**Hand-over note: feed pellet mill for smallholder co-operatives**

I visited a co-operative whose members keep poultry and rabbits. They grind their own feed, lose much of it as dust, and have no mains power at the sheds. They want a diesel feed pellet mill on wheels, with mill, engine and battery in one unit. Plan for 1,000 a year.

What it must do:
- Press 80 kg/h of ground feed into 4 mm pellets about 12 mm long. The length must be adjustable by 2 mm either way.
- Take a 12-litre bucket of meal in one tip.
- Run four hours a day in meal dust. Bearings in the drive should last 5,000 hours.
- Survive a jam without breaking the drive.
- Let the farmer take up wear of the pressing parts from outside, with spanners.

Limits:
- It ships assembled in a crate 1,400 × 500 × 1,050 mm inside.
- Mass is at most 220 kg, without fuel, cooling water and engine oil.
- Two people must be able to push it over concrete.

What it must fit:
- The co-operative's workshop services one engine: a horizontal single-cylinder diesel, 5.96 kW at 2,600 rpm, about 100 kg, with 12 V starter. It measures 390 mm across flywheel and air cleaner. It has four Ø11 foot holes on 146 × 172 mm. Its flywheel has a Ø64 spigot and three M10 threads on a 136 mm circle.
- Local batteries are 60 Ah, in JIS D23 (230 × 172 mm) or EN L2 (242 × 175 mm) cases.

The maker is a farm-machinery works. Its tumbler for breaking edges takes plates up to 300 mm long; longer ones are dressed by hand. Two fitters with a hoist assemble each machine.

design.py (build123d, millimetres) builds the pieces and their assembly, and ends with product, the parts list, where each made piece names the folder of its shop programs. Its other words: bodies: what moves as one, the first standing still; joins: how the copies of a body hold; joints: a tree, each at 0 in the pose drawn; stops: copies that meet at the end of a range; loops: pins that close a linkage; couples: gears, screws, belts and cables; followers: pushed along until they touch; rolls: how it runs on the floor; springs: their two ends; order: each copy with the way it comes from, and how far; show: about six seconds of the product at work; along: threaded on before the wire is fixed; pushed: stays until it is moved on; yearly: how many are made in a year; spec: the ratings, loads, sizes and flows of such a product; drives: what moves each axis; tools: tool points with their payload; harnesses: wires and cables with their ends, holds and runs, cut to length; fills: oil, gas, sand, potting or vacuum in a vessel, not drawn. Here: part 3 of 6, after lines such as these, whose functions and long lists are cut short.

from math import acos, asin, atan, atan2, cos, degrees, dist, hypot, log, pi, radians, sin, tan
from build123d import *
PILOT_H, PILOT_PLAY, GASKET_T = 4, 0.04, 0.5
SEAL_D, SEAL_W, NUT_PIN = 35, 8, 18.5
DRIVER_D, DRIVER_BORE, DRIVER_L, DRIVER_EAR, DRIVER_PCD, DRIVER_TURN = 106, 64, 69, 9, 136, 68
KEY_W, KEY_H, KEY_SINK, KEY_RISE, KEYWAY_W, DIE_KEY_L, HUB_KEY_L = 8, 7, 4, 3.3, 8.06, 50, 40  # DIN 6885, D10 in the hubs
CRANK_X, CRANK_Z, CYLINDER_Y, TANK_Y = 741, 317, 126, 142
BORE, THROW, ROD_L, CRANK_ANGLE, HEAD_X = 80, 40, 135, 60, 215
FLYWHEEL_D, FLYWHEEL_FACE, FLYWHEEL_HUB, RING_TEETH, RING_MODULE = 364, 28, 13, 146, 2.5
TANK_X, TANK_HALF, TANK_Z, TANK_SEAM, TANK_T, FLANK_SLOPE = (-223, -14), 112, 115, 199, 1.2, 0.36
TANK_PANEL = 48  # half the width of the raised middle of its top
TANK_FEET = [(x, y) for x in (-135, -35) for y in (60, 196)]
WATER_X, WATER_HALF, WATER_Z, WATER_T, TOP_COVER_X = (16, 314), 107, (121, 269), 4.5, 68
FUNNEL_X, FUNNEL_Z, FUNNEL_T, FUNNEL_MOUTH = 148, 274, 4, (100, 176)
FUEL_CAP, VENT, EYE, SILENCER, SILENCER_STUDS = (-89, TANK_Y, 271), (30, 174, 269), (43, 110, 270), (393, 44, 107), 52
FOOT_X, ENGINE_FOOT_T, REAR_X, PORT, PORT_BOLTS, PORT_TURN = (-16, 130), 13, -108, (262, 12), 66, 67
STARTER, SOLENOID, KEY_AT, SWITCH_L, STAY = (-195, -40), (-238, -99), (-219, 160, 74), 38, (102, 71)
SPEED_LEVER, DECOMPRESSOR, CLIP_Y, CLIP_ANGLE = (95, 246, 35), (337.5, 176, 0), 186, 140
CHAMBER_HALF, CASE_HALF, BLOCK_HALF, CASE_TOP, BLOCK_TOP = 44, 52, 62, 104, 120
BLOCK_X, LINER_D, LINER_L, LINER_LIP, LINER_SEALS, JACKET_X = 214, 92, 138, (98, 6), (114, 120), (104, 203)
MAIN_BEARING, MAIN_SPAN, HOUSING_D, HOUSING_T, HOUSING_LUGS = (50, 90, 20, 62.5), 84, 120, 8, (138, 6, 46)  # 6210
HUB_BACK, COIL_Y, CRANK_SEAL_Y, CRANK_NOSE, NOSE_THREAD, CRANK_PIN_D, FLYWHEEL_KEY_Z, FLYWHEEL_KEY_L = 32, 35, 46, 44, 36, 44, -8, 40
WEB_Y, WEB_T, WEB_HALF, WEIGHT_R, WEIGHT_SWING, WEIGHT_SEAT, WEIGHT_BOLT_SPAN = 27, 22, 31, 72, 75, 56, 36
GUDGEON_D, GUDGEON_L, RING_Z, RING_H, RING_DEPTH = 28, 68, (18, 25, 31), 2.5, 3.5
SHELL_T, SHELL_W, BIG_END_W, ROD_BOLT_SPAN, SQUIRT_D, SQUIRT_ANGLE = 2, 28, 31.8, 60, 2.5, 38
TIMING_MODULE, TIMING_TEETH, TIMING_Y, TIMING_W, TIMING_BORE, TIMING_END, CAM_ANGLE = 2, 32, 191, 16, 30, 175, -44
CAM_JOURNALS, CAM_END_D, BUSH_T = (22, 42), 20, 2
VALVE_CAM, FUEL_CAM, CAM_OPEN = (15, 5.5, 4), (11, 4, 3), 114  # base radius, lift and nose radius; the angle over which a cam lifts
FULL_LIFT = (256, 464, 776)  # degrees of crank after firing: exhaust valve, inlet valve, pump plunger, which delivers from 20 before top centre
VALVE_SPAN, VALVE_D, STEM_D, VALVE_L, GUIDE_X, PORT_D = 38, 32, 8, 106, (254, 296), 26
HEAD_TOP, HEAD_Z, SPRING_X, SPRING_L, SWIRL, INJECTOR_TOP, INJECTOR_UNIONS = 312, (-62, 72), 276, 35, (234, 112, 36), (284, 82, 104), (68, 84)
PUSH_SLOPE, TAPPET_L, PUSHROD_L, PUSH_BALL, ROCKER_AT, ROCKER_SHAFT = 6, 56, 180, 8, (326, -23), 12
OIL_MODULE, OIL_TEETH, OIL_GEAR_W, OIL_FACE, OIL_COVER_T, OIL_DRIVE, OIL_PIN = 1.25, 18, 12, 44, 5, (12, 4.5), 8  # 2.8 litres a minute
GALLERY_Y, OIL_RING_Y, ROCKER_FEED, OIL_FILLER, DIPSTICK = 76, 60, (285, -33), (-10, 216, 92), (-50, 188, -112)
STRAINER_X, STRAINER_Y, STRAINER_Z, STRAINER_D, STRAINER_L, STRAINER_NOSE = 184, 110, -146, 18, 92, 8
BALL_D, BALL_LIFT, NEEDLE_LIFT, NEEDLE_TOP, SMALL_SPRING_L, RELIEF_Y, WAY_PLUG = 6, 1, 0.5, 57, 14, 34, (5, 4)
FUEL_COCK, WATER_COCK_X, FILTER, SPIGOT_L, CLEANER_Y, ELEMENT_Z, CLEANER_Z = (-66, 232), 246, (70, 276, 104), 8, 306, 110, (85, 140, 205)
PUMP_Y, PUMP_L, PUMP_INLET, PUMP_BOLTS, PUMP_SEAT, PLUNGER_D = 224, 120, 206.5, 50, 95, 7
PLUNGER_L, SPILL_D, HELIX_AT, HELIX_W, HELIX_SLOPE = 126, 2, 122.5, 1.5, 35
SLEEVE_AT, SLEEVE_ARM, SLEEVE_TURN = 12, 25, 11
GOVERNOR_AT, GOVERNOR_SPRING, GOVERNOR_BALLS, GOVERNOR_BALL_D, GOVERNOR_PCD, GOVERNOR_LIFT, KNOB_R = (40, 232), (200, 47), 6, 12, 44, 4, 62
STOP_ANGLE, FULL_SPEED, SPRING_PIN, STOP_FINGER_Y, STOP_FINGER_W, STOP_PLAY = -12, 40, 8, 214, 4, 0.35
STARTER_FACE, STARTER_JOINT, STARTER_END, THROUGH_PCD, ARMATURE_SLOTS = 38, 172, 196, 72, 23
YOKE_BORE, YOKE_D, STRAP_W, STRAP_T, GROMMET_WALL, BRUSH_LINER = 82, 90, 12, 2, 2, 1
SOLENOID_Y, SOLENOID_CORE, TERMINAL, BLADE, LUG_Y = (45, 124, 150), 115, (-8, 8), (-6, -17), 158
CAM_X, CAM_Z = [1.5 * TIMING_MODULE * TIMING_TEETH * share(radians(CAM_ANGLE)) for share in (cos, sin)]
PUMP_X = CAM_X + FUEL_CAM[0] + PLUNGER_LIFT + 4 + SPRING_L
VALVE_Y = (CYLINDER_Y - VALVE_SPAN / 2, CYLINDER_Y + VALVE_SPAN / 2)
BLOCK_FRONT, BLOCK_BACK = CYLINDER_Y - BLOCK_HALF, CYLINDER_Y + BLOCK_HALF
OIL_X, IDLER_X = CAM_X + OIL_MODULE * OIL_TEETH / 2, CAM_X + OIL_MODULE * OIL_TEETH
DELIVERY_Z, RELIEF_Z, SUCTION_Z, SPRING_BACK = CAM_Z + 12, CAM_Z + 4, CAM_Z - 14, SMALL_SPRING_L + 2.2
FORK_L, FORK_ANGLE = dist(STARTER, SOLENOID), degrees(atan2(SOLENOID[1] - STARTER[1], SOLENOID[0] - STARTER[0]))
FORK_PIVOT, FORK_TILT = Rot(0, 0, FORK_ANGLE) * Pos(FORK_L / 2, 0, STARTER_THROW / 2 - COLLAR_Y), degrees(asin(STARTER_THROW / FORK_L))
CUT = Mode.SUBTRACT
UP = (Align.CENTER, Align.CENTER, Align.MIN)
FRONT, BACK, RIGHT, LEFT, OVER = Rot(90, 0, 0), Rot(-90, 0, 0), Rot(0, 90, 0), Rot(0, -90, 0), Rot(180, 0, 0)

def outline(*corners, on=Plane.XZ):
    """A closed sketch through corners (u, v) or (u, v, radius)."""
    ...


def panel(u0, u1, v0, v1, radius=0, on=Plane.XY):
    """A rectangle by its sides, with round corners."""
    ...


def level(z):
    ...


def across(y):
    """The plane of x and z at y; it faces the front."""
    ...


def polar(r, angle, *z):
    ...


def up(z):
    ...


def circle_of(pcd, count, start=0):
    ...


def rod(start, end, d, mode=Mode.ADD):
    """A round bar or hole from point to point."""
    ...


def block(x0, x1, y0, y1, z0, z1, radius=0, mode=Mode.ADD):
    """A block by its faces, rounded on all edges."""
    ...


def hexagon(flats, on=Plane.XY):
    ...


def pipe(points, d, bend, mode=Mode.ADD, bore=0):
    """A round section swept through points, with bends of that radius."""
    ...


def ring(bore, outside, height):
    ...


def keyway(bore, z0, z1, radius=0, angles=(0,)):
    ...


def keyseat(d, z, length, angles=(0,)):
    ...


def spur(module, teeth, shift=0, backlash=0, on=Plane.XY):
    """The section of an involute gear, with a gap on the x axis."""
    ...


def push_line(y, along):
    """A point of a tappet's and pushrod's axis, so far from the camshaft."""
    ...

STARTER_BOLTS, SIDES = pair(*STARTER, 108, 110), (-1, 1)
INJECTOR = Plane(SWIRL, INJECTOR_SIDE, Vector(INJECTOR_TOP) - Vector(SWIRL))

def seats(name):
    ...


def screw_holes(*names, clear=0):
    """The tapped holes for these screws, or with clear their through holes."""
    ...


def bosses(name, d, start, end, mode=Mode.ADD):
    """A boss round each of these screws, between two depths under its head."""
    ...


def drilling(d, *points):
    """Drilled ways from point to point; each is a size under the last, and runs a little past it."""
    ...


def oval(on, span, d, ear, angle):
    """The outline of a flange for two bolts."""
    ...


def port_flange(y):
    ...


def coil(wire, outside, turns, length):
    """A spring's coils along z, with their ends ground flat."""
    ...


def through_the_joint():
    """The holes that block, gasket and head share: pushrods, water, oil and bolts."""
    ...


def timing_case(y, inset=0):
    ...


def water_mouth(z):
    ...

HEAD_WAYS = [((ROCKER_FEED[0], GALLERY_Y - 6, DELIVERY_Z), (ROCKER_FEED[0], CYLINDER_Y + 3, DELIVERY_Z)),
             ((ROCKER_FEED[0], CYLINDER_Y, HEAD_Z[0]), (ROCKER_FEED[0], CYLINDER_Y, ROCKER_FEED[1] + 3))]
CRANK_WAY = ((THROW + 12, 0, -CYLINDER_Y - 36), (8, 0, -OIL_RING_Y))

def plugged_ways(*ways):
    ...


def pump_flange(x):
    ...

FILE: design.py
def make_gear_cover():
    back, (x, face, z), filler = BLOCK_BACK + GASKET_T, SPEED_LEVER, Vector(OIL_FILLER)
    with BuildPart() as part:
        extrude(timing_case(back), back - face)
        fillet(part.edges().group_by(Axis.Y)[-1], 6)
        rod((CAM_X, face - 5, CAM_Z), (CAM_X, face + 14, CAM_Z), 46)
        rod(filler - (0, 0, 20), filler, 22)
        extrude(timing_case(back, 5), back - face + 5, mode=CUT)
        bosses("Gear cover bolt", 16, 0, face - back)
        extrude(pump_flange(TIMING_END), -14)
        # Two bearings for the governor's shaft, and the speed lever's stops
        for low, high in ((62, 72), (-36, -24)):
            block(GOVERNOR_AT[0] - 7, GOVERNOR_AT[0] + 7, GOVERNOR_AT[1] - 7, face - 2, low, high)
        for angle in (STOP_ANGLE - 12.7, FULL_SPEED + 12.7):
            u, v = polar(41, -angle)
            rod((x + u, face - 1, z + v), (x + u, face + 8, z + v), 6)
        rod((*GOVERNOR_AT, -36), (*GOVERNOR_AT, 72), 8.1, CUT)
        rod((x, face - 10, z), (x, face, z), 12.1, CUT)
        rod((CAM_X, face - 5, CAM_Z), (CAM_X, face + 14, CAM_Z), CAM_END_D + 0.1, CUT)
        rod((CAM_X, face + 14 - SEAL_W, CAM_Z), (CAM_X, face + 14, CAM_Z), SEAL_D, CUT)
        rod((TIMING_END - 15, PUMP_Y, CAM_Z), (TIMING_END, PUMP_Y, CAM_Z), 30, CUT)
        rod(filler - (0, 0, 23), filler, 16, CUT)
        screw_holes("Gear cover bolt", clear=1)
        screw_holes("Pump bolt", "Filter screw")
    return part.part


# Engine: lubrication

def oil_pump_outline(y):
    return panel(CAM_X - 22, CAM_X + 50, CAM_Z - 24, CAM_Z + 24, 14, across(y))


def make_oil_pump():  # its gears carry the oil round the outside, from the lower port to the upper
    floor = OIL_FACE + OIL_GEAR_W + 0.2
    with BuildPart() as part:
        extrude(oil_pump_outline(OIL_FACE), OIL_FACE - BLOCK_FRONT)
        for x in (CAM_X, IDLER_X):
            rod((x, OIL_FACE, CAM_Z), (x, floor, CAM_Z), OIL_MODULE * (OIL_TEETH + 2) + 0.15, CUT)
        rod((IDLER_X, OIL_FACE, CAM_Z), (IDLER_X, floor, CAM_Z), OIL_PIN - 0.06)
        rod((CAM_X, floor, CAM_Z), (CAM_X, BLOCK_FRONT, CAM_Z), OIL_DRIVE[0] + 0.1, CUT)
        extrude(panel(OIL_X - 4, OIL_X + 4, SUCTION_Z - 4, DELIVERY_Z + 4, 3.5, across(OIL_FACE)), OIL_FACE - floor, mode=CUT)
        for z, d in ((SUCTION_Z, 6), (DELIVERY_Z, 5)):
            rod((OIL_X, floor, z), (OIL_X, BLOCK_FRONT, z), d, CUT)
        screw_holes("Oil pump screw", clear=0.6)
    return part.part


def ball_seat(on):
    """A cone for a check ball whose centre is the plane's origin, and the bore for its spring above it."""
    tip = -BALL_D / 2 / sin(radians(45))
    revolve(outline((0, tip + 1), (1, tip + 1), (4, tip + 4), (4, SPRING_BACK), (0, SPRING_BACK), on=Plane(on.origin, on.x_dir, -on.y_dir)), Axis(on.origin, on.z_dir), mode=CUT)


def make_oil_pump_cover():  # with the relief valve, which opens at 3 bar to the suction side
    with BuildPart() as part:
        extrude(oil_pump_outline(OIL_FACE), OIL_COVER_T)
        rod((OIL_X, RELIEF_Y, RELIEF_Z - SPRING_BACK - 8), (OIL_X, RELIEF_Y, DELIVERY_Z + 6), 15)
        drilling(4, (OIL_X, OIL_FACE, DELIVERY_Z), (OIL_X, RELIEF_Y, DELIVERY_Z), (OIL_X, RELIEF_Y, RELIEF_Z))
        ball_seat(Plane(Pos(OIL_X, RELIEF_Y, RELIEF_Z) * OVER))
        rod((OIL_X, RELIEF_Y, RELIEF_Z - SPRING_BACK - 8), (OIL_X, RELIEF_Y, RELIEF_Z - SPRING_BACK), 8, CUT)  # M8
        rod((OIL_X, RELIEF_Y, SUCTION_Z + 4), (OIL_X, OIL_FACE, SUCTION_Z + 4), 4, CUT)
        screw_holes("Oil pump screw", clear=0.6)
    return part.part


def oil_drive(z, play=0):
    """The section of the camshaft's end, with its flat."""
    with BuildSketch(level(z)) as sketch:
        Circle(OIL_DRIVE[0] / 2 + play)
        split(bisect_by=Plane.YZ.offset(OIL_DRIVE[1] + play), keep=Keep.BOTTOM)
    return sketch.sketch


def make_oil_gear():
    with BuildPart() as part:
        extrude(spur(OIL_MODULE, OIL_TEETH, backlash=0.08), -OIL_GEAR_W)
        extrude(oil_drive(0, 0.02), -OIL_GEAR_W, mode=CUT)
    return part.part


def make_oil_idler():
    with BuildPart() as part:
        extrude(spur(OIL_MODULE, OIL_TEETH, backlash=0.08), -OIL_GEAR_W)
        Hole(OIL_PIN / 2)
    return part.part


def make_oil_strainer():  # M22 x 1.5; oil enters by its slits and leaves by its open nose; it is the sump's drain plug too
    r = STRAINER_D / 2
    with BuildPart() as part:
        extrude(hexagon(19), 11)
        revolve(outline((0, 3), (15, 3), (15, 0), (11, 0), (11, -16), (r, -18), (r, 2 - STRAINER_L), (r - 0.6, -STRAINER_L), (r - 1, -STRAINER_L), (r - 1, -6), (0, -6)), Axis.Z)
        with PolarLocations(r - 0.5, 12), Locations((0, 0, -52)):
            Box(3, 0.6, 60, mode=CUT)
    return part.part


def make_dipstick():
    with BuildPart() as part:
        revolve(outline((0, -52), (2, -52), (2, -14), (5, -12), (5, 0), (9, 0), (9, 4), (0, 4)), Axis.Z)
        extrude(panel(-8, 8, 1, 22, 2.5, Plane.XZ), 1.5, both=True)
    return part.part


def make_oil_cap():  # the crankcase breathes through it
    with BuildPart() as part:
        revolve(outline((5, -8), (8, -8), (8, 0), (13, 0), (13, 10, 3), (0, 10), (0, 7), (5, 7)), Axis.Z)
        rod((-13, 0, 4), (13, 0, 4), 3, CUT)
    return part.part


# Engine: valve gear

def timing_gear(teeth, gap_at):
    with BuildPart() as part:
        extrude(spur(TIMING_MODULE, teeth, backlash=0.08, on=Plane.XY.rotated((0, 0, gap_at))), -TIMING_W)
        Hole(TIMING_BORE / 2)
        keyway(TIMING_BORE, -TIMING_W, 0)
    return part.part


def make_crank_gear():
    return timing_gear(TIMING_TEETH, CAM_ANGLE - CRANK_ANGLE)


def make_cam_gear():
    with BuildPart() as part:
        add(timing_gear(2 * TIMING_TEETH, CAM_ANGLE + 90 / TIMING_TEETH))
        for z in (-4, -TIMING_W - 4):
            revolve(panel(26, 54, z, z + 8, 3, Plane.XZ), Axis.Z, mode=CUT)
        with PolarLocations(40, 4, 45):
            Hole(9)
    return part.part


def lobe(base, lift, nose, on):
    """A cam of circular arcs for a flat tappet, its nose on the x axis."""
    half, centre = CAM_OPEN / 2, Vector(base + lift - nose, 0)
    reach = centre.X * cos(radians(half))
    flank = (base ** 2 - nose ** 2 + centre.X ** 2 - 2 * base * reach) / (2 * (base - nose - reach))
    start, end = polar(base, half), centre + (centre - polar(base - flank, half)).normalized() * nose
    with BuildSketch(on) as sketch:
        with BuildLine():
            ThreePointArc(start, (-base, 0), polar(base, -half))
            RadiusArc(polar(base, -half), (end.X, -end.Y), -flank)
            ThreePointArc((end.X, -end.Y), (base + lift, 0), end)
            RadiusArc(end, start, -flank)
        make_face()
    return sketch.sketch


def make_camshaft():  # its near end drives the oil pump, its far end takes the starting handle
    end, wall = SPEED_LEVER[1] + 40, CYLINDER_Y + CHAMBER_HALF
    with BuildPart() as part:
        extrude(oil_drive(-OIL_FACE - 1), -OIL_GEAR_W)
        for start, stop, d in ((OIL_FACE + OIL_GEAR_W + 1, wall, OIL_DRIVE[0]), (BLOCK_FRONT + 0.1, wall, CAM_JOURNALS[0]), (wall, TIMING_Y, CAM_JOURNALS[1]),
                               (TIMING_Y, TIMING_Y + TIMING_W + 2, TIMING_BORE), (TIMING_Y, end, CAM_END_D)):
            rod((0, 0, -start), (0, 0, -stop), d)
        for cam, y, slope, peak in zip((VALVE_CAM, VALVE_CAM, FUEL_CAM), (*VALVE_Y, PUMP_Y), (PUSH_SLOPE, PUSH_SLOPE, 0), FULL_LIFT):
            extrude(lobe(*cam, Plane.XY.rotated((0, 0, slope + (peak - CRANK_ANGLE) / 2)).offset(-y)), 6, both=True)
        rod((-18, 0, 10 - end), (18, 0, 10 - end), 8)
        keyseat(TIMING_BORE, -TIMING_Y - TIMING_W / 2, TIMING_W - 2)
    return part.part


def make_cam_bush(journal):
    return ring(journal + 0.1, journal + 2 * BUSH_T, BLOCK_HALF - CHAMBER_HALF)


def make_tappet():
    with BuildPart() as part:
        revolve(outline((0, 0), (13, 0), (13, 3), (7, 4, 1.5), (7, TAPPET_L), (0, TAPPET_L)), Axis.Z)
    return part.part


def make_pushrod():
    with BuildPart() as part:
        revolve(outline((0, 0), (4, 0, 2), (4, PUSHROD_L - 10), (5.5, PUSHROD_L - 6), (5.5, PUSHROD_L), (0, PUSHROD_L)), Axis.Z)
    return part.part


def make_rocker():  # with the screw and nut that set the valve's clearance
    x, _, z = push_line(0, VALVE_CAM[0] + TAPPET_L + PUSHROD_L + PUSH_BALL / 2)
    u, v, pad, arm = x - ROCKER_AT[0], z - ROCKER_AT[1], ROCKER_AT[0] - HEAD_X - VALVE_L, -ROCKER_AT[1]
    with BuildPart() as part:
        Cylinder(9, 15.8)
        extrude(outline((-2, v), (4, v), (7, 0), (3, arm), (-3, arm), (-4, 0), on=Plane.XY), 3, both=True)
        rod((0, arm, -5), (0, arm, 5), 2 * pad)
        rod((-2, v, 0), (4, v, 0), 11)
        extrude(hexagon(9, Plane.YZ.offset(4).shift_origin((4, v, 0))), 3.5)
        with Locations(Pos(u, v) * Rot(0, 0, 90)):
            Sphere(PUSH_BALL / 2)
        Hole(ROCKER_SHAFT / 2 + 0.03)
    return part.part


def make_rocker_stand():  # with the cover's stud; oil rises through it into the shaft
    foot, feed = HEAD_TOP - ROCKER_AT[0], ROCKER_FEED[1] - ROCKER_AT[1]
    screw = seats("Rocker screw")[0].position.Z - ROCKER_AT[1]
    with BuildPart() as part:
        extrude(outline((foot, screw - 7), (foot + 6, screw - 7), (foot + 6, -11, 1), (10, -10, 6), (10, 10, 8), (foot, 10), on=Plane.XY), VALVE_SPAN / 2 - 8, both=True)
        rod((0, 3, 0), (49, 3, 0), 8)  # M8
        Hole(ROCKER_SHAFT / 2)
        rod((foot, screw, 0), (foot + 6, screw, 0), 6.6, CUT)
        rod((foot * 1.1, feed * 1.1, 0), (0, 0, 0), 3, CUT)
    return part.part


def make_rocker_shaft():  # hollow, with a hole under each rocker and a ring at each end
    end = VALVE_SPAN / 2 + 8
    with BuildPart() as part:
        Cylinder(ROCKER_SHAFT / 2, 2 * end + 6)
        Cylinder(2.5, 2 * end, mode=CUT)
        rod((HEAD_TOP - ROCKER_AT[0], ROCKER_FEED[1] - ROCKER_AT[1], 0), (0, 0, 0), 3, CUT)
        for side in SIDES:
            rod((0, 0, side * end), (0, 0, side * (end + 1)), 17)
            rod((0, 0, side * VALVE_SPAN / 2), (-ROCKER_SHAFT, 0, side * VALVE_SPAN / 2), 1.5, CUT)
    return part.part


def make_valve():  # the origin lies in the head's face
    r, stem = VALVE_D / 2, STEM_D / 2
    with BuildPart() as part:
        revolve(outline((0, 0.5), (r, 0.5), (r, 2), (r - 2.5, 4.5), (stem, 7, 6), (stem, VALVE_L - 9), (stem - 1, VALVE_L - 9), (stem - 1, VALVE_L - 5),
                        (stem, VALVE_L - 5), (stem, VALVE_L), (0, VALVE_L)), Axis.Z)
    return part.part


def make_valve_guide():
    return ring(STEM_D + 0.06, 14, GUIDE_X[1] - GUIDE_X[0])


def make_valve_spring():  # 44 long when free
    return coil(3, 25, 6.5, SPRING_L)


def make_valve_cap():
    with BuildPart() as part:
        revolve(outline((5, -3), (9, -3), (9, 0), (12.5, 0), (12.5, 2), (8, 5), (6.5, 5)), Axis.Z)
    return part.part


def make_valve_collet():  # one of two halves
    stem, groove = STEM_D / 2, HEAD_X + VALVE_L - 9 - SPRING_X - SPRING_L
    with BuildPart() as part:
        revolve(outline((stem, -3), (5, -3), (6.5, groove + 4), (stem - 1, groove + 4), (stem - 1, groove), (stem, groove)), Axis.Z, 170)
    return part.part


# Engine: fuel and governor

def make_cock():  # M10 x 1, for the fuel and for draining the water
    with BuildPart() as part:
        revolve(outline((0, -5), (5, -5), (5, 0), (7, 0), (7, 19, 2), (3, 19), (3, 19 + SPIGOT_L), (0, 19 + SPIGOT_L)), Axis.Z)
        extrude(hexagon(17), 4)
        Hole(2)
        rod((-8, 0, 11), (8, 0, 11), 8, CUT)
    return part.part


def make_cock_plug():  # open when the handle lies along the cock
    with BuildPart() as part:
        rod((-12, 0, 0), (8, 0, 0), 8)
        block(-14, -10, -3, 3, -5, 22, 1)
        Hole(2)
    return part.part


FILTER_UNIONS = ((180, 6), (0, 6), (-90, 3))  # from the tank, to the pump, from the injector: angle and diameter


def make_filter_head():  # fuel enters round the element and leaves through its middle
    x, y, z = FILTER
    with BuildPart() as part:
        rod((x, y, z - 8), (x, y, z + 8), 44)
        rod((x, y, z - 14), (x, y, z), 40)  # M40 x 1.5
        extrude(panel(x - 19, x + 19, 219, 238, 4, level(75)), 5)
        extrude(outline((221, 80), (238, 80), (y - 21, z - 7), (y - 21, z - 3), (238, z - 3), on=Plane.YZ.offset(x)), 3, both=True)
        for (angle, d), inner in zip(FILTER_UNIONS, (17, 0, 17)):
            mouth, bend = [Vector(FILTER) + polar(r, angle, 0) for r in (22 + SPIGOT_L, inner)]
            rod(mouth, Vector(FILTER) + polar(20, angle, 0), d)
            drilling(d * 2 / 3, mouth, bend, bend - (0, 0, 14))
        screw_holes("Filter screw", clear=0.6)
    return part.part


def make_filter_bowl():
    with BuildPart() as part:
        revolve(outline((0, -52), (22, -52, 6), (22, 0), (20, 0), (20, -50, 4), (0, -50)), Axis.Z)
    return part.part


def pleated(bore, outside, height, pleats):
    """A paper filter element."""
    with BuildPart() as part:
        extrude(outline(*[polar((outside if k % 2 else bore + 4) / 2, 180 * k / pleats) for k in range(2 * pleats)], on=Plane.XY), height)
        Hole(bore / 2)
    return part.part


def make_fuel_element():
    return pleated(10, 29, 44, 16)


def tube(points, outside, bore, bend):
    with BuildPart() as part:
        pipe(points, outside, bend, bore=bore)
    return part.part


def make_feed_hose():
    x, y, z = FILTER
    return tube([(*FUEL_COCK, TANK_Z - 19), (*FUEL_COCK, 72), (FUEL_COCK[0] + 8, y, 72), (x - 60, y, z), (x - 22, y, z)], 10, 6, 15)


def make_pump_hose():
    x, y, z = FILTER
    return tube([(x + 22, y, z), (PUMP_INLET, y, z), (PUMP_INLET, PUMP_Y, 40), (PUMP_INLET, PUMP_Y, CAM_Z + 18)], 10, 6, 40)


def make_leak_hose():  # takes back what leaks past the injector's needle
    x, y, z = FILTER
    return tube([*[INJECTOR.from_local_coords((out, 0, INJECTOR_UNIONS[1])) for out in (11, 34)], (230, 205, z), (x, 205, z), (x, y - 22, z)], 6, 3, 15)


def make_injection_pipe():
    union, bend = [INJECTOR.from_local_coords((out, 0, INJECTOR_UNIONS[0])) for out in (16, 58)]
    return tube([(PUMP_X + PUMP_L, PUMP_Y, CAM_Z), (bend.X, PUMP_Y, CAM_Z), (bend.X, PUMP_Y, bend.Z), bend, union], 6, 2, 14)


def make_union_nut():  # M12 x 1.5
    with BuildPart() as part:
        extrude(hexagon(15, level(-4)), 12)
        Hole(3)
        rod((0, 0, -4), (0, 0, 0), 12, CUT)
    return part.part


def make_injection_pump():  # along z from its inner end, with the window for the sleeve's arm on -x
    wall, length, inlet, bore = TIMING_END - PUMP_X, PUMP_L, PUMP_INLET - PUMP_X, PLUNGER_D / 2 + 0.03
    with BuildPart() as part:
        revolve(outline((0, 0), (15, 0), (15, wall), (16, wall), (16, length - 15, 2), (6, length - 15), (6, length), (0, length)), Axis.Z)
        extrude(oval(level(wall), PUMP_BOLTS, 40, 18, 0), 8)
        extrude(hexagon(17, level(length - 15)), 10)
        rod((-10, 0, inlet), (-18, 0, inlet), 12)
        rod((-18, 0, inlet), (-18 - SPIGOT_L, 0, inlet), 6)
        revolve(outline((0, 0), (7.05, 0), (7.05, SLEEVE_AT + 6.1), (bore, SLEEVE_AT + 6.1), (bore, PUMP_SEAT - 7), (1.5, PUMP_SEAT - 7), (1.5, length), (0, length)), Axis.Z, mode=CUT)
        ball_seat(level(PUMP_SEAT))
        block(-16, 0, -6, 6, SLEEVE_AT - 2.1, SLEEVE_AT + 2.1, mode=CUT)
        rod((0, 0, inlet), (-6, 0, inlet), SPILL_D, CUT)
        rod((-6, 0, inlet), (-18 - SPIGOT_L, 0, inlet), 3, CUT)
        with Locations(*circle_of(PUMP_BOLTS, 2)):
            Hole(9 / 2)
    return part.part


def plunger_flat(z, play=0):
    with BuildSketch(level(z)) as sketch:
        Circle(PLUNGER_D / 2 + play)
        split(bisect_by=Plane.YZ.offset(PLUNGER_D / 2 - 1 + play), keep=Keep.BOTTOM)
    return sketch.sketch


def make_pump_plunger():  # with its tappet
    """The sleeve turns it by the flat. The slanted groove ends the delivery: after 32 mm3 at one end of the turn, and before the port has shut at the other."""
    with BuildPart() as part:
        Cylinder(11, 4, align=UP)
        extrude(plunger_flat(4), 60)
        rod((0, 0, 64), (0, 0, PLUNGER_L), PLUNGER_D)
        drilling(1.5, (0, 0, PLUNGER_L), (0, 0, HELIX_AT), (-PLUNGER_D / 2, 0, HELIX_AT))
        with Locations(Pos(-PLUNGER_D / 2, 0, HELIX_AT) * Rot(HELIX_SLOPE, 0, 0)):
            Box(3, 8, HELIX_W, mode=CUT)
    return part.part

def make_pump_sleeve():
    with BuildPart() as part:
        Cylinder(7, 12)
        rod((-5, 0, 0), (-SLEEVE_ARM, 0, 0), 4)
        with Locations(Pos(-SLEEVE_ARM, 0) * RIGHT):
            Sphere(3)
        extrude(plunger_flat(-6, 0.05), 12, mode=CUT)
    return part.part


def make_pump_spring():  # 42 long when free
    return coil(2.5, 20, 7.5, SPRING_L)


def make_injector():  # screwed in, M16 x 1.5; lengths run from the middle of the swirl chamber
    union = INJECTOR_UNIONS[0]
    with BuildPart() as part:
        revolve(outline((0, 13), (8, 13), (8, 58), (11, 58), (11, 80), (0, 80)), Axis.Z)
        rod((0, 0, union), (16, 0, union), 12)
        # Nozzle, seat, gallery, the needle's guide and the spring's room
        revolve(outline((0, 13), (0.6, 13), (0.6, 15), (4.5, 18.9), (4.5, 22), (2.5, 22), (2.5, 54), (4, 54), (4, 80), (0, 80)), Axis.Z, mode=CUT)
        drilling(1.8, (16, 0, union), (6.8, 0, union), (3.8, 0, 21))
    return part.part


def make_injector_needle():  # lifts at 130 bar
    with BuildPart() as part:
        revolve(outline((0, 12.5), (0.5, 12.5), (0.5, 14.9), (1.7, 16.1), (1.7, 20), (2.48, 21), (2.48, 55), (3.5, 55), (3.5, NEEDLE_TOP), (0, NEEDLE_TOP)), Axis.Z)
    return part.part


def make_injector_cap():
    leak = INJECTOR_UNIONS[1]
    with BuildPart() as part:
        extrude(hexagon(19, level(80)), 9)
        rod((0, 0, NEEDLE_TOP + SMALL_SPRING_L), (0, 0, 80), 8)  # M8
        rod((0, 0, leak), (11 + SPIGOT_L, 0, leak), 3)
        drilling(2, (11 + SPIGOT_L, 0, leak), (0, 0, leak), (0, 0, 70))
    return part.part


def make_governor_cage():  # its six slots take the balls round with the crankshaft
    with BuildPart() as part:
        add(ring(TIMING_BORE, 62, 3))
        add(ring(TIMING_BORE, 55, 10))
        with PolarLocations(GOVERNOR_PCD / 2 - GOVERNOR_BALL_D / 2, GOVERNOR_BALLS), Locations((0, 0, 3)):
            Box(20, GOVERNOR_BALL_D + 0.2, 10, align=(Align.MIN, Align.CENTER, Align.MIN), mode=CUT)
    return part.part


def make_governor_cone():  # the balls fly out along it and push it off the crankshaft's end
    apex = GOVERNOR_PCD / 2 + 3 + GOVERNOR_BALL_D / 2 * (1 + 1 / sin(radians(45)))
    with BuildPart() as part:
        revolve(outline((0, -6), (4.96, -6), (4.96, 16), (apex - 16, 16), (32, apex - 32), (33.4, apex - 30.6), (apex - 15.2, 18), (6, 18), (4, 23, 3), (0, 23)), Axis.Z)
    return part.part


def make_governor_lever():  # its arms reach the cone, the ball of the pump's sleeve and the spring; by its finger the speed lever shuts the fuel off
    (x, y), (spring_y, spring_z), low = GOVERNOR_AT, GOVERNOR_SPRING, CAM_Z + SLEEVE_ARM - 2
    u, v, tip = PUMP_X + SLEEVE_AT, PUMP_Y + SLEEVE_ARM * sin(radians(SLEEVE_TURN)), SPEED_LEVER[0] - SPRING_PIN / 2 - STOP_PLAY
    with BuildPart() as part:
        rod((x, y, low), (x, y, 71.9), 8)
        block(-5, x, y - 2, y + 2, -5, 5)
        extrude(outline((x, y + 3), (u - 10, v + 7), (u + 6, v + 7), (u + 6, v + 3.25), (u - 5, v + 3.25), (u - 5, v - 3.25), (u + 6, v - 3.25), (u + 6, v - 7),
                        (u - 10, v - 7), (x, y - 3), on=level(low)), 3.5)
        rod((x, y, spring_z - 7), (x, y, spring_z + 7), 12)
        rod((x, y, spring_z), (x, spring_y - 4, spring_z), SPRING_PIN)
        with BuildSketch(level(spring_z)):
            with Locations(((x + tip) / 2, STOP_FINGER_Y)):
                SlotOverall(tip - x, STOP_FINGER_W)
        extrude(amount=3, both=True)
    return part.part


def make_governor_spring():  # hooked on two pins
    """22 turns of 2 mm wire, 10.2 N/mm, 54 between the pins when free. At full lever its 89 N hold the balls in to 2600 rpm, and the fuel is shut at 2800."""
    span, wire, outside = SPEED_LEVER[0] - GOVERNOR_AT[0], 2, 11
    with BuildPart() as part:
        with Locations((0, 0, outside / 2)):
            add(ring(outside - 2 * wire, outside, span - outside))  # close-wound
        with Locations(*[Pos(0, 0, z) * Rot(90, 0, 0) for z in (0.5, span - 0.5)]):
            Torus((SPRING_PIN + wire) / 2 + 0.5, wire / 2)
    return part.part


def make_speed_lever():  # its inner crank stretches the governor's spring; turned back to stop, it pushes the governor lever's finger
    crank = GOVERNOR_SPRING[1] - SPEED_LEVER[2]
    with BuildPart() as part:
        rod((0, 0, -10), (0, 0, 0), 12)
        block(-5.5, 5.5, -crank - 5.5, 0, -9, -5.2)
        rod((0, -crank, -9), (0, -crank, GOVERNOR_SPRING[0] - SPEED_LEVER[1] - 4), SPRING_PIN)
        rod((0, 0, 0), (0, 0, 8), 26)
        block(0, KNOB_R + 7, -6, 6, 3, 7)
        rod((KNOB_R, 0, 3), (KNOB_R, 0, 7), 6, CUT)  # M6
    return part.part


def make_speed_knob():  # screwed down onto the gear cover, it locks the lever
    with BuildPart() as part:
        revolve(outline((0, 0), (3, 0), (3, 10), (6, 10), (7, 20), (12, 22), (12, 30, 3), (0, 30)), Axis.Z)
        with PolarLocations(14, 6):
            Hole(4)
    return part.part


# Engine: head, inlet and exhaust

def head_outline(x):
    return panel(CYLINDER_Y - 56, CYLINDER_Y + 56, *HEAD_Z, 8, Plane.YZ.offset(x))


def port(side, d):
    valve = CYLINDER_Y + side * VALVE_SPAN / 2
    pipe([(HEAD_X, valve, 0), (PORT[0] - 8, valve, 0), (PORT[0] + 2, CYLINDER_Y + side * 72, PORT[1] + 3)], d, 18, CUT)


def make_cylinder_head():
    y, (feed_x, feed_z) = CYLINDER_Y, ROCKER_FEED
    with BuildPart() as water:
        block(HEAD_X + 7, HEAD_TOP - 8, y - 29, y + 29, 24, 66, 3)
        block(HEAD_X + 7, SPRING_X - 4, y - 48, y + 48, -31, -19, 3)
        block(HEAD_X + 9, SPRING_X - 8, y - 8, y + 8, HEAD_Z[0] + 6, -22, 3)
        rod((PORT[0] - 6, y, -24), (PORT[0] - 6, y, 30), 12)
        with Locations(SWIRL):
            Sphere(20, mode=CUT)
        rod(SWIRL, INJECTOR_TOP, 28, CUT)
    with BuildPart() as part:
        extrude(head_outline(HEAD_X), HEAD_TOP - HEAD_X)
        fillet(part.edges().group_by(Axis.X)[-1], 4)
        extrude(port_flange(y), BLOCK_HALF, both=True)
        rod(SWIRL, INJECTOR.from_local_coords((0, 0, 58)), 26)
        for x in (238, 296):
            extrude(hexagon(14, level(HEAD_Z[1]).shift_origin((x, y - 40, HEAD_Z[1]))), 9)  # core plugs
        # Swirl chamber with its throat and the injector's bore; water jacket
        with Locations(SWIRL):
            Sphere(15, mode=CUT)
        rod((HEAD_X - 6, y - 4, 20), (SWIRL[0] - 5, SWIRL[1] + 3, SWIRL[2] + 2), 8, CUT)
        rod(SWIRL, INJECTOR_TOP, 16, CUT)
        add(water.part, mode=CUT)
        rod((WATER_COCK_X, y, HEAD_Z[0]), (WATER_COCK_X, y, HEAD_Z[0] + 8), 10, CUT)
        # Seats, ports, guides' bores and spring pockets of the valves
        for side, valve in zip(SIDES, VALVE_Y):
            port(side, PORT_D)
            revolve(outline((HEAD_X, valve), (HEAD_X, valve + VALVE_D / 2 + 2), (HEAD_X + 6, valve + VALVE_D / 2 - 4), (HEAD_X + 6, valve), on=Plane.XY), Axis((0, valve, 0), (1, 0, 0)), mode=CUT)
            rod((PORT[0] - 16, valve, 0), (HEAD_TOP, valve, 0), 14, CUT)
            rod((SPRING_X, valve, 0), (HEAD_TOP, valve, 0), 28, CUT)
        bosses("Head bolt", 22.5, -20, 0, CUT)
        through_the_joint()
        plugged_ways(*HEAD_WAYS)
        drilling(3, (HEAD_TOP, y, feed_z), (feed_x - 1, y, feed_z))  # oil for the rockers
        screw_holes("Exhaust bolt", "Inlet bolt", "Rocker screw")
    return part.part


def make_head_gasket():
    with BuildPart() as part:
        extrude(head_outline(BLOCK_X), HEAD_X - BLOCK_X)
        rod((BLOCK_X, CYLINDER_Y, 0), (HEAD_X, CYLINDER_Y, 0), BORE + 1, CUT)
        through_the_joint()
    return part.part


def make_valve_cover():
    y, (x, face, z), foot = CYLINDER_Y, DECOMPRESSOR, HEAD_TOP + GASKET_T
    with BuildPart() as part:
        extrude(outline((foot, -57), (338, -51), (366, -32), (366, -8), (348, 30), (foot, 38), on=across(y)), face - y, both=True)
        fillet([e for e in part.edges() if e.center().X > foot + 1], 7)
        offset(amount=-3, openings=part.faces().sort_by(Axis.X)[0])
        rod((360, y, ROCKER_AT[1] + 3), (366, y, ROCKER_AT[1] + 3), 8.5, CUT)
        rod((x, face - 16, z), (x, face - 1, z), 16)
        rod((x, face - 16, z), (x, face, z), 8.1, CUT)
    return part.part


def make_valve_gasket():
    with BuildPart() as part:
        for inset, mode in ((0, Mode.ADD), (4, CUT)):
            extrude(panel(CYLINDER_Y - 50 + inset, CYLINDER_Y + 50 - inset, inset - 57, 38 - inset, 7 - inset, Plane.YZ.offset(HEAD_TOP)), GASKET_T, mode=mode)
    return part.part


def make_decompressor():  # its finger holds the inlet valve open for starting by hand
    rocker = VALVE_Y[1] - DECOMPRESSOR[1]
    with BuildPart() as part:
        rod((0, 0, rocker - 4), (0, 0, 0), 8)
        rod((0, 0, 0), (0, 0, 12), 14)
        extrude(outline((0, -4), (48, -7, 5), (48, 7, 5), (0, 4), on=level(9)), 3)
        rod(polar(3, -120, rocker - 4), polar(3, -120, rocker + 4), 9)
    return part.part


def make_exhaust_pipe():
    (x, y, z), (start, height) = SILENCER, PORT
    with BuildPart() as part:
        extrude(port_flange(BLOCK_FRONT), 6)
        extrude(oval(level(z).shift_origin(SILENCER), SILENCER_STUDS, 38, 18, -45), -4)
        for wall, mode in ((0, Mode.ADD), (2.5, CUT)):
            pipe([(start, y, height), (x, y, height), SILENCER], 29 - 2 * wall, 62, mode)
            with Locations((start, y, height)):
                Sphere(17 - wall, mode=mode)
            rod((start, y, height), (start, BLOCK_FRONT, height), 31 - 2 * wall, mode)
        screw_holes("Exhaust bolt", clear=1)
        with Locations(SILENCER), Locations(*circle_of(SILENCER_STUDS, 2, -45)):
            Hole(6.6 / 2, 4)
    return part.part


def make_silencer():
    r, height, seam = 45, 145, 76
    with BuildPart() as part:
        revolve(outline((0, 0), (r, 0, 6), (r, seam - 3), (r + 3, seam - 2), (r + 3, seam + 2), (r, seam + 3), (r, height, 6), (0, height)), Axis.Z)
        rod(polar(30, -90, 121), polar(r + 5, -90, 121), 28)
        revolve(outline((0, 0), (12, 0), (12, 1.5), (r - 1.5, 1.5, 4.5), (r - 1.5, height - 1.5, 4.5), (0, height - 1.5)), Axis.Z, mode=CUT)
        rod(polar(30, -90, 121), polar(r + 5, -90, 121), 22, CUT)
        # Two pierced baffles
        for z, pcd in ((45, 64), (95, 30)):
            rod((0, 0, z), (0, 0, z + 1), 2 * r - 2)
            with Locations((0, 0, z + 1)), PolarLocations(pcd / 2, 8):
                Hole(9 / 2, 1)
        with Locations((0, 0, -13)), Locations(*circle_of(SILENCER_STUDS, 2, -45)):
            Cylinder(3, 13, align=UP)  # M6
    return part.part


def make_inlet_pipe():
    x, z = PORT
    with BuildPart() as part:
        extrude(port_flange(BLOCK_BACK), -6)
        screw_holes("Inlet bolt", clear=1)
        rod((x, BLOCK_BACK, z), (x, BLOCK_BACK + 6, z), 33, CUT)
        pipe([(x, BLOCK_BACK, z), (x, CLEANER_Y, z), (x, CLEANER_Y, CLEANER_Z[0] + 15)], 36, 45, bore=32)
    return part.part


def make_air_cleaner():  # the bowl, with the middle tube that carries the element and the lid's stud
    low, seam, top = CLEANER_Z
    with BuildPart() as part:
        revolve(outline((18, low), (50, low, 12), (50, seam - 1), (54, seam - 1), (54, seam), (49, seam), (49, low + 1, 11), (19, low + 1), (19, ELEMENT_Z - 1),
                        (36, ELEMENT_Z - 1), (36, ELEMENT_Z), (18, ELEMENT_Z)), Axis.Z)
        block(-18.2, 18.2, -4, 4, ELEMENT_Z - 5, ELEMENT_Z - 2)
        rod((0, 0, ELEMENT_Z - 2), (0, 0, top + 10), 6)  # M6
    return part.part


def make_cleaner_lid():  # air enters by its holes
    _, seam, top = CLEANER_Z
    with BuildPart() as part:
        revolve(outline((49, seam), (54, seam), (54, seam + 1), (50, seam + 1), (50, top, 12), (3.3, top), (3.3, top - 1), (49, top - 1, 11)), Axis.Z)
        for angle in range(30, 180, 30):
            rod((0, 0, 170), polar(52, angle, 170), 14, CUT)
    return part.part


def make_air_element():
    return pleated(40, 72, CLEANER_Z[2] - 1 - ELEMENT_Z, 30)


# Engine: fuel tank and water hopper

def casing(half, eave, rise, *side):
    """A body of the engine's red top, from its side view: two flanks slope down to eaves that rise along x."""
    with BuildPart() as part:
        extrude(outline(*side, on=across(TANK_Y)), half, both=True)
        for way in SIDES:
            split(bisect_by=Plane((0, TANK_Y + way * half, eave), z_dir=(-rise, way * FLANK_SLOPE, 1)), keep=Keep.BOTTOM)
        fillet(part.edges(), 14)
    return part.part


def vessel(body, half, wall, end):
    """That body as a shell, dished for the flywheel and closed flat at x = end."""
    with BuildPart() as part:
        for inset, mode in ((0, Mode.ADD), (wall, CUT)):
            face = TANK_Y - half + inset
            with BuildPart(mode=mode):
                add(body)
                if inset:
                    offset(amount=-inset)
                split(bisect_by=Plane.YZ.offset(end - inset), keep=Keep.BOTTOM)
                revolve(outline((0, face - 4), (209 + inset / 3, face - 4), (192 + inset / 3, face + 9), (0, face + 9), on=Plane.XY), Axis.Y, mode=CUT)
    return part.part


def seam(x0, x1, radius):
    """The lip along which the tank's halves are welded."""
    low, high = TANK_Y - TANK_HALF - 5, TANK_Y + TANK_HALF + 5
    return outline((x0, low, radius), (x1, low), (x1, high), (x0, high, radius), on=level(TANK_SEAM - 1.5))


def tank_panel(inset):
    """The middle of the tank's top, pressed up; its step fades toward the top cover."""
    start, end = TANK_X[0] + inset, TANK_X[1] - inset
    with BuildPart() as part:
        extrude(outline((start + 1, 230), (start + 1, 249.5 - inset, 14 - inset), (end, 266 - inset), (end, 230), on=across(TANK_Y)), TANK_PANEL - inset, both=True)
        fillet([edge for edge in part.edges().filter_by(Plane.XZ) if edge.center().Z > 231 and edge.center().X < end - 1], 3 - inset)
    return part.part


def make_fuel_tank():
    (start, end), (x, y, top) = TANK_X, FUEL_CAP
    body = casing(TANK_HALF, 255, 0.11, (start + 2, TANK_Z), (start, 246), (end + 40, 268.5), (end + 40, TANK_Z))
    with BuildPart() as part:
        extrude(seam(start - 5, end, 19), 3)
        add(tank_panel(0))
        rod((x, y, 245), (x, y, top + 10), 46)
        add(body, mode=CUT)
        add(vessel(body, TANK_HALF, TANK_T, end))
        add(tank_panel(TANK_T), mode=CUT)
        rod((x, y, 240), (x, y, top + 10), 43, CUT)
        # Weld nuts for the feet and the cock
        bosses("Tank bolt", 18, 4, TANK_Z - CASE_TOP)
        bosses("Tank bolt", 8, 4, TANK_Z - CASE_TOP, CUT)
        rod((*FUEL_COCK, TANK_Z), (*FUEL_COCK, TANK_Z + 5), 16)
        rod((*FUEL_COCK, TANK_Z), (*FUEL_COCK, TANK_Z + 5), 10, CUT)
    return part.part


def make_tank_bearer():
    (x0, y0), (x1, y1) = TANK_FEET[0], TANK_FEET[-1]
    with BuildPart() as part:
        extrude(panel(x0 - 11, x1 + 11, y0 - 11, y1 + 6, 8, level(CASE_TOP)), 4)
        extrude(panel(x0 - 40, x1 - 40, y0 + 13, y1 - 18, 15, level(CASE_TOP)), 4, mode=CUT)
        screw_holes("Tank bolt", "Bearer bolt", clear=1)
    return part.part


def make_fuel_cap():
    with BuildPart() as part:
        revolve(outline((0, 13), (21, 12), (21, 10), (23, 10), (23, 0), (33, 0, 1), (33, 11, 3), (24, 14), (0, 15)), Axis.Z)
        with PolarLocations(42, 12):
            Cylinder(10, 40, mode=CUT)
        drilling(1.5, (18, 0, 11), (26, 0, 11), (26, 0, 0))  # vent
    return part.part


def make_top_cover():
    """The strip that bridges tank and water hopper."""
    start, end = TANK_X[1] + 1, TOP_COVER_X
    body = casing(TANK_HALF, 255, 0.08, (start - 40, TANK_Z), (start - 40, 263), (end + 40, 273), (end + 40, TANK_Z))
    with BuildPart() as part:
        add(body)
        block(start, end, 0, 2 * TANK_Y, TANK_SEAM, 300, mode=Mode.INTERSECT)
        extrude(seam(start, end, 1), 3)
        with BuildPart(mode=CUT):
            add(body)
            offset(amount=-TANK_T)
        for x, y, z in (VENT, EYE):
            rod((x, y, WATER_Z[1] - 4), (x, y, z), 19)
            rod((x, y, WATER_Z[1] - 4), (x, y, z), 11, CUT)
    return part.part


def funnel_mouth(z, wall=0):
    return panel(FUNNEL_MOUTH[0] - wall, FUNNEL_MOUTH[1] + wall, TANK_Y - 42 - wall, TANK_Y + 42 + wall, 10 + wall, level(z))


def funnel_flange(z):
    return panel(FUNNEL_X - 78, FUNNEL_X + 78, TANK_Y - 53, TANK_Y + 53, 8, level(z))


def make_water_hopper():
    (start, end), (low, top) = WATER_X, WATER_Z
    body = casing(WATER_HALF, 254, 0.02, (start, low), (start, top - 5), (end - 2, top + 1), (end, low))
    with BuildPart() as part:
        add(vessel(body, WATER_HALF, WATER_T, end + 1))
        extrude(funnel_flange(FUNNEL_Z), top - 6 - FUNNEL_Z)
        for x, y, _ in (VENT, EYE):
            rod((x, y, top - 28), (x, y, top - 4), 20)
            rod((x, y, top - 24), (x, y, top), 10, CUT)  # M10
        extrude(water_mouth(low), WATER_T, mode=CUT)
        extrude(funnel_mouth(FUNNEL_Z), -20, mode=CUT)
        screw_holes("Water hopper bolt", clear=1)
        screw_holes("Funnel bolt")
    return part.part


def make_water_gasket():
    with BuildPart() as part:
        extrude(panel(49, BLOCK_X - 4, BLOCK_FRONT + 4, BLOCK_BACK - 4, 4, level(BLOCK_TOP)), WATER_Z[0] - BLOCK_TOP)
        extrude(water_mouth(BLOCK_TOP), 2, mode=CUT)
        screw_holes("Water hopper bolt", clear=1)
    return part.part


def make_water_funnel():
    with BuildPart() as part:
        extrude(funnel_flange(FUNNEL_Z), FUNNEL_T)
        extrude(funnel_mouth(FUNNEL_Z, 5), 26, taper=3)
        extrude(funnel_mouth(FUNNEL_Z), 30, mode=CUT)
        fillet(part.edges().group_by(Axis.Z)[-1], 1.5)
        screw_holes("Funnel bolt", clear=0.6)
    return part.part


def make_vent_union():
    with BuildPart() as part:
        Cylinder(6, 11, align=UP)
        extrude(hexagon(14), 9)
        rod((0, 0, -20), (0, 0, 0), 10)  # M10
    return part.part


def make_lifting_eye():
    with BuildPart() as part:
        extrude(hexagon(17), 6)
        rod((0, 0, -22), (0, 0, 14), 10)  # M10
        with Locations(Pos(0, 0, 29) * FRONT):
            Torus(15.5, 3.5)
    return part.part


# Engine: running gear

def make_flywheel():
    r, face, hub = FLYWHEEL_D / 2, FLYWHEEL_FACE, FLYWHEEL_HUB
    with BuildPart() as part:
        revolve(outline((CRANK_NOSE / 2, -HUB_BACK), (42, -HUB_BACK), (48, -12, 6), (128, -12), (132, -22), (168, -22), (168, -4), (r, -4), (r, face, 3), (155, face, 2),
                        (146, 4, 12), (62, 4), (60, hub), (DRIVER_BORE / 2 - 0.05, hub), (DRIVER_BORE / 2 - 0.05, hub + 4), (CRANK_NOSE / 2, hub + 4)), Axis.Z)
        with BuildSketch(level(3)):
            with PolarLocations(DRIVER_PCD / 2 - 8, 3):
                SlotCenterToCenter(16, 32)
        extrude(amount=hub - 3)
        with Locations(*circle_of(136, 3, 60)):
            Cylinder(9, hub - 2, align=UP)
            Hole(4)  # for the puller
        with Locations(*circle_of(218, 3, 60)):
            Hole(31)
        with Locations(*[Pos(0, 0, hub) * place for place in circle_of(DRIVER_PCD, 3)]):
            Hole(10 / 2, 20)  # M10
        with Locations(Rot(0, 0, CRANK_ANGLE - DRIVER_TURN) * Pos(CRANK_NOSE / 2, 0)):
            Box(2 * KEY_RISE, KEYWAY_W, 80, mode=CUT)
    return part.part


def make_ring_gear():
    pitch, m, step = RING_TEETH * RING_MODULE / 2, RING_MODULE, 360 / RING_TEETH
    tooth = ((-1.25, -0.39), (1, -0.13), (1, 0.13), (-1.25, 0.39))
    with BuildPart() as part:
        extrude(outline(*[polar(pitch + rise * m, (k + share) * step) for k in range(RING_TEETH) for rise, share in tooth], on=level(-18)), 14)
        Hole(168)
    return part.part


def make_flywheel_nut():  # M36 x 2
    with BuildPart() as part:
        add(hex_blank(50, 16))
        Hole(NOSE_THREAD / 2)
    return part.part


WEBS = [up(side * WEB_Y - CYLINDER_Y) for side in SIDES]
WEIGHT_BOLTS = [Pos(-WEIGHT_SEAT, side * WEIGHT_BOLT_SPAN / 2) * LEFT for side in SIDES]


def make_counterweight():  # one straddles each web; the two balance crank pin and big end, and 30% of piston and small end
    with BuildPart() as part:
        Cylinder(WEIGHT_R, WEB_T)
        split(bisect_by=Plane.YZ, keep=Keep.BOTTOM)
        Box(2 * WEB_HALF, 2 * WEB_HALF, WEB_T, mode=CUT)
        with Locations(*WEIGHT_BOLTS):
            Hole(8.5 / 2)
            Cylinder(9, WEIGHT_R, align=UP, mode=CUT)
    return part.part


def make_crankshaft():
    y, end = CYLINDER_Y, -TIMING_Y - TIMING_W - 16
    web = [(-WEB_HALF, WEB_HALF), (THROW + 26, WEB_HALF, 30)]
    with BuildPart() as part:
        rod((0, 0, 0), (0, 0, FLYWHEEL_HUB + 23), NOSE_THREAD)
        rod((0, 0, -HUB_BACK), (0, 0, FLYWHEEL_HUB + 2), CRANK_NOSE)
        rod((0, 0, -HUB_BACK), (0, 0, 38 - y), MAIN_BEARING[0])
        rod((0, 0, -y - 38), (0, 0, -TIMING_Y), MAIN_BEARING[0])
        rod((0, 0, -TIMING_Y), (0, 0, end), TIMING_BORE)
        for side in SIDES:
            extrude(outline(*web, *[(u, -v, *rest) for u, v, *rest in web[::-1]], on=level(side * WEB_Y - y)), WEB_T / 2, both=True)
            rod((0, 0, side * 38 - y), (0, 0, side * MAIN_SPAN / 2 - y), 60)
        rod((THROW, 0, -y - 16), (THROW, 0, 16 - y), CRANK_PIN_D)
        with Locations(*WEBS), Locations(*WEIGHT_BOLTS):
            Hole(8 / 2, WEIGHT_SEAT - 14)  # M8
        keyseat(CRANK_NOSE, FLYWHEEL_KEY_Z, FLYWHEEL_KEY_L)
        keyseat(TIMING_BORE, -TIMING_Y - TIMING_W / 2, TIMING_W - 2)
        rod((0, 0, end), (0, 0, end + 24), 10, CUT)  # guides the governor's cone
        # Oil goes from the ring in the bearing housing to the big end
        drilling(4.5, (MAIN_BEARING[0] / 2, 0, -OIL_RING_Y), CRANK_WAY[1])
        plugged_ways(CRANK_WAY)
        drilling(3.5, (THROW + CRANK_PIN_D / 2, 0, -y), (THROW - 6, 0, -y))
    return part.part


def big_end(side):
    """The rod's half of the big end for 1, the cap for -1."""
    with BuildPart() as part:
        Cylinder(31, BIG_END_W)
        block(-14, 18, -37, 37, -12, 12, 3)
        split(bisect_by=Plane.YZ, keep=Keep.TOP if side > 0 else Keep.BOTTOM)
        Hole(CRANK_PIN_D / 2 + SHELL_T)
        for v in (-ROD_BOLT_SPAN / 2, ROD_BOLT_SPAN / 2):
            rod((-14, v, 0), (18, v, 0), 8, CUT)
            rod((-14, v, 0), (-30, v, 0), 15.5, CUT)
    return part.part


def squirt_hole():
    """Once a turn it meets the crank pin's oilway, and oil is thrown at the liner."""
    rod((0, 0, 0), polar(CRANK_PIN_D, SQUIRT_ANGLE, 0), SQUIRT_D, CUT)


def make_connecting_rod():
    with BuildPart() as part:
        add(big_end(1))
        extrude(outline((25, -13), (ROD_L, -9), (ROD_L, 9), (25, 13), on=Plane.XY), 8, both=True)
        for z in (-8, 3):
            extrude(outline((36, -8, 4), (ROD_L - 24, -5, 4), (ROD_L - 24, 5, 4), (36, 8, 4), on=level(z)), 5, mode=CUT)
        with Locations((ROD_L, 0)):
            Cylinder(20, SHELL_W)
            Hole(GUDGEON_D / 2 + 1.5)
        rod((ROD_L, 0, 0), (ROD_L, GUDGEON_D, 0), 4, CUT)
        squirt_hole()
    return part.part


def make_rod_cap():
    return big_end(-1)


def make_cap_shell():
    with BuildPart() as part:
        revolve(panel(CRANK_PIN_D / 2 + 0.04, CRANK_PIN_D / 2 + SHELL_T, -SHELL_W / 2, SHELL_W / 2, on=Plane.YZ), Axis.Z, 180)
    return part.part


def make_rod_shell():
    with BuildPart() as part:
        add(make_cap_shell(), rotation=(0, 0, 180))
        squirt_hole()
    return part.part


def make_small_end_bush():  # splashed oil enters by its hole
    with BuildPart() as part:
        Cylinder(GUDGEON_D / 2 + 1.5, SHELL_W)
        Hole(GUDGEON_D / 2 + 0.03)
        rod((0, 0, 0), (0, GUDGEON_D, 0), 4, CUT)
    return part.part


def make_piston():
    r = BORE / 2 - 0.05
    with BuildPart() as part:
        revolve(outline((r - 4, -36), (r, -36), (r, 39), (0, 39), (0, 29), (r - 9, 29, 5)), Axis.Z)
        for z in RING_Z:
            revolve(panel(r - RING_DEPTH, r + 1, z, z + RING_H, on=Plane.XZ), Axis.Z, mode=CUT)
        for side in (-1, 1):
            rod((0, side * 14.2, 0), (0, side * 35, 0), GUDGEON_D + 7)
        rod((0, -r, 0), (0, r, 0), GUDGEON_D, CUT)
        rod((0, -BORE, THROW - ROD_L), (0, BORE, THROW - ROD_L), 2 * WEIGHT_SWING, CUT)  # the skirt clears the counterweights
        for side in SIDES:
            rod((0, side * GUDGEON_L / 2, 0), (0, side * (GUDGEON_L / 2 + 1.3), 0), GUDGEON_D + 1.4, CUT)
    return part.part


def make_piston_ring():
    with BuildPart() as part:
        revolve(panel(BORE / 2 - RING_DEPTH + 0.2, BORE / 2 - 0.03, 0, RING_H, on=Plane.XZ), Axis.Z, 359.5)
    return part.part


def make_gudgeon_pin():
    with BuildPart() as part:
        Cylinder(GUDGEON_D / 2, GUDGEON_L)
        Hole(8)
    return part.part


def make_gudgeon_clip():  # DIN 472, 28 x 1.2
    with BuildPart() as part:
        revolve(panel(GUDGEON_D / 2 - 2, GUDGEON_D / 2 + 0.7, 0, 1.2, on=Plane.XZ), Axis.Z, 320)
    return part.part


def make_cylinder_liner():
    with BuildPart() as part:
        add(ring(BORE, LINER_D, LINER_L))
        add(ring(BORE, *LINER_LIP))
        for z in LINER_SEALS:
            revolve(panel(LINER_D / 2 - 2.4, LINER_D / 2, z - 2, z + 2, on=Plane.XZ), Axis.Z, mode=CUT)
    return part.part


def make_liner_seal():  # O-ring of 3 cord, drawn free
    with BuildPart() as part:
        Torus(LINER_D / 2 - 0.9, 1.5)
    return part.part


# Engine: starter and key switch. The starter's pieces lie about its own or the solenoid's axis, with z = -y

def make_starter_bracket():
    with BuildPart() as part:
        extrude(outline((-246, 18, 30), (-150, 80, 20), (-74, 80, 8), (-74, -118, 8), (-140, -116, 40), (-222, -92, 50), (-256, -45, 50), on=across(STARTER_FACE)), 8)
        bosses("Bracket bolt", 24, 8, CYLINDER_Y - CASE_HALF - STARTER_FACE + 8)
        rod((STARTER[0], 0, STARTER[1]), (STARTER[0], STARTER_FACE, STARTER[1]), 70, CUT)
        screw_holes("Bracket bolt", "Starter bolt", clear=1)
    return part.part


def make_starter_motor():  # drive housing, yoke and the solenoid's case, in the engine's sizes
    (front, back, _), face = SOLENOID_Y, STARTER_FACE
    u, v = SOLENOID[0] - STARTER[0], SOLENOID[1] - STARTER[1]
    with BuildPart() as case:
        revolve(outline((0, -face), (40, -face), (40, -78), (48, -80), (48, -88), (45, -89), (45, -STARTER_JOINT), (0, -STARTER_JOINT)), Axis.Z)
        extrude(oval(level(-face), dist(*STARTER_BOLTS), 88, 26, 110), -14)
        rod((u, v, -front - 3), (u, v, -back), 55)
        rod((u / 2, v / 2, -front - 3), (u / 2, v / 2, -86), 50)
        # Rooms of armature, solenoid and fork
        revolve(outline((0, -face), (24, -face), (24, -82), (6.05, -82), (6.05, -90), (41, -90), (41, -STARTER_JOINT), (0, -STARTER_JOINT)), Axis.Z, mode=CUT)
        for start, end, d in ((front, 78, 26), (78, SOLENOID_CORE, 49), (SOLENOID_CORE, back, 6.1), (SOLENOID_CORE + 7.5, back, 49)):
            rod((u, v, -start), (u, v, -end), d, CUT)
        with Locations(FORK_PIVOT):
            Box(FORK_L, 22, 24, mode=CUT)
            Cylinder(3.03, 60, rotation=(90, 0, 0), mode=CUT)
        extrude(Pos(u, v) * strap_outline(STRAP_W + 2 * GROMMET_WALL, YOKE_BORE - 2), STRAP_T / 2 + GROMMET_WALL, both=True, mode=CUT)
    with BuildPart() as part:
        add(FRONT * Pos(STARTER) * case.part)
        screw_holes("Starter bolt", "Through bolt", "Solenoid screw")
    return part.part
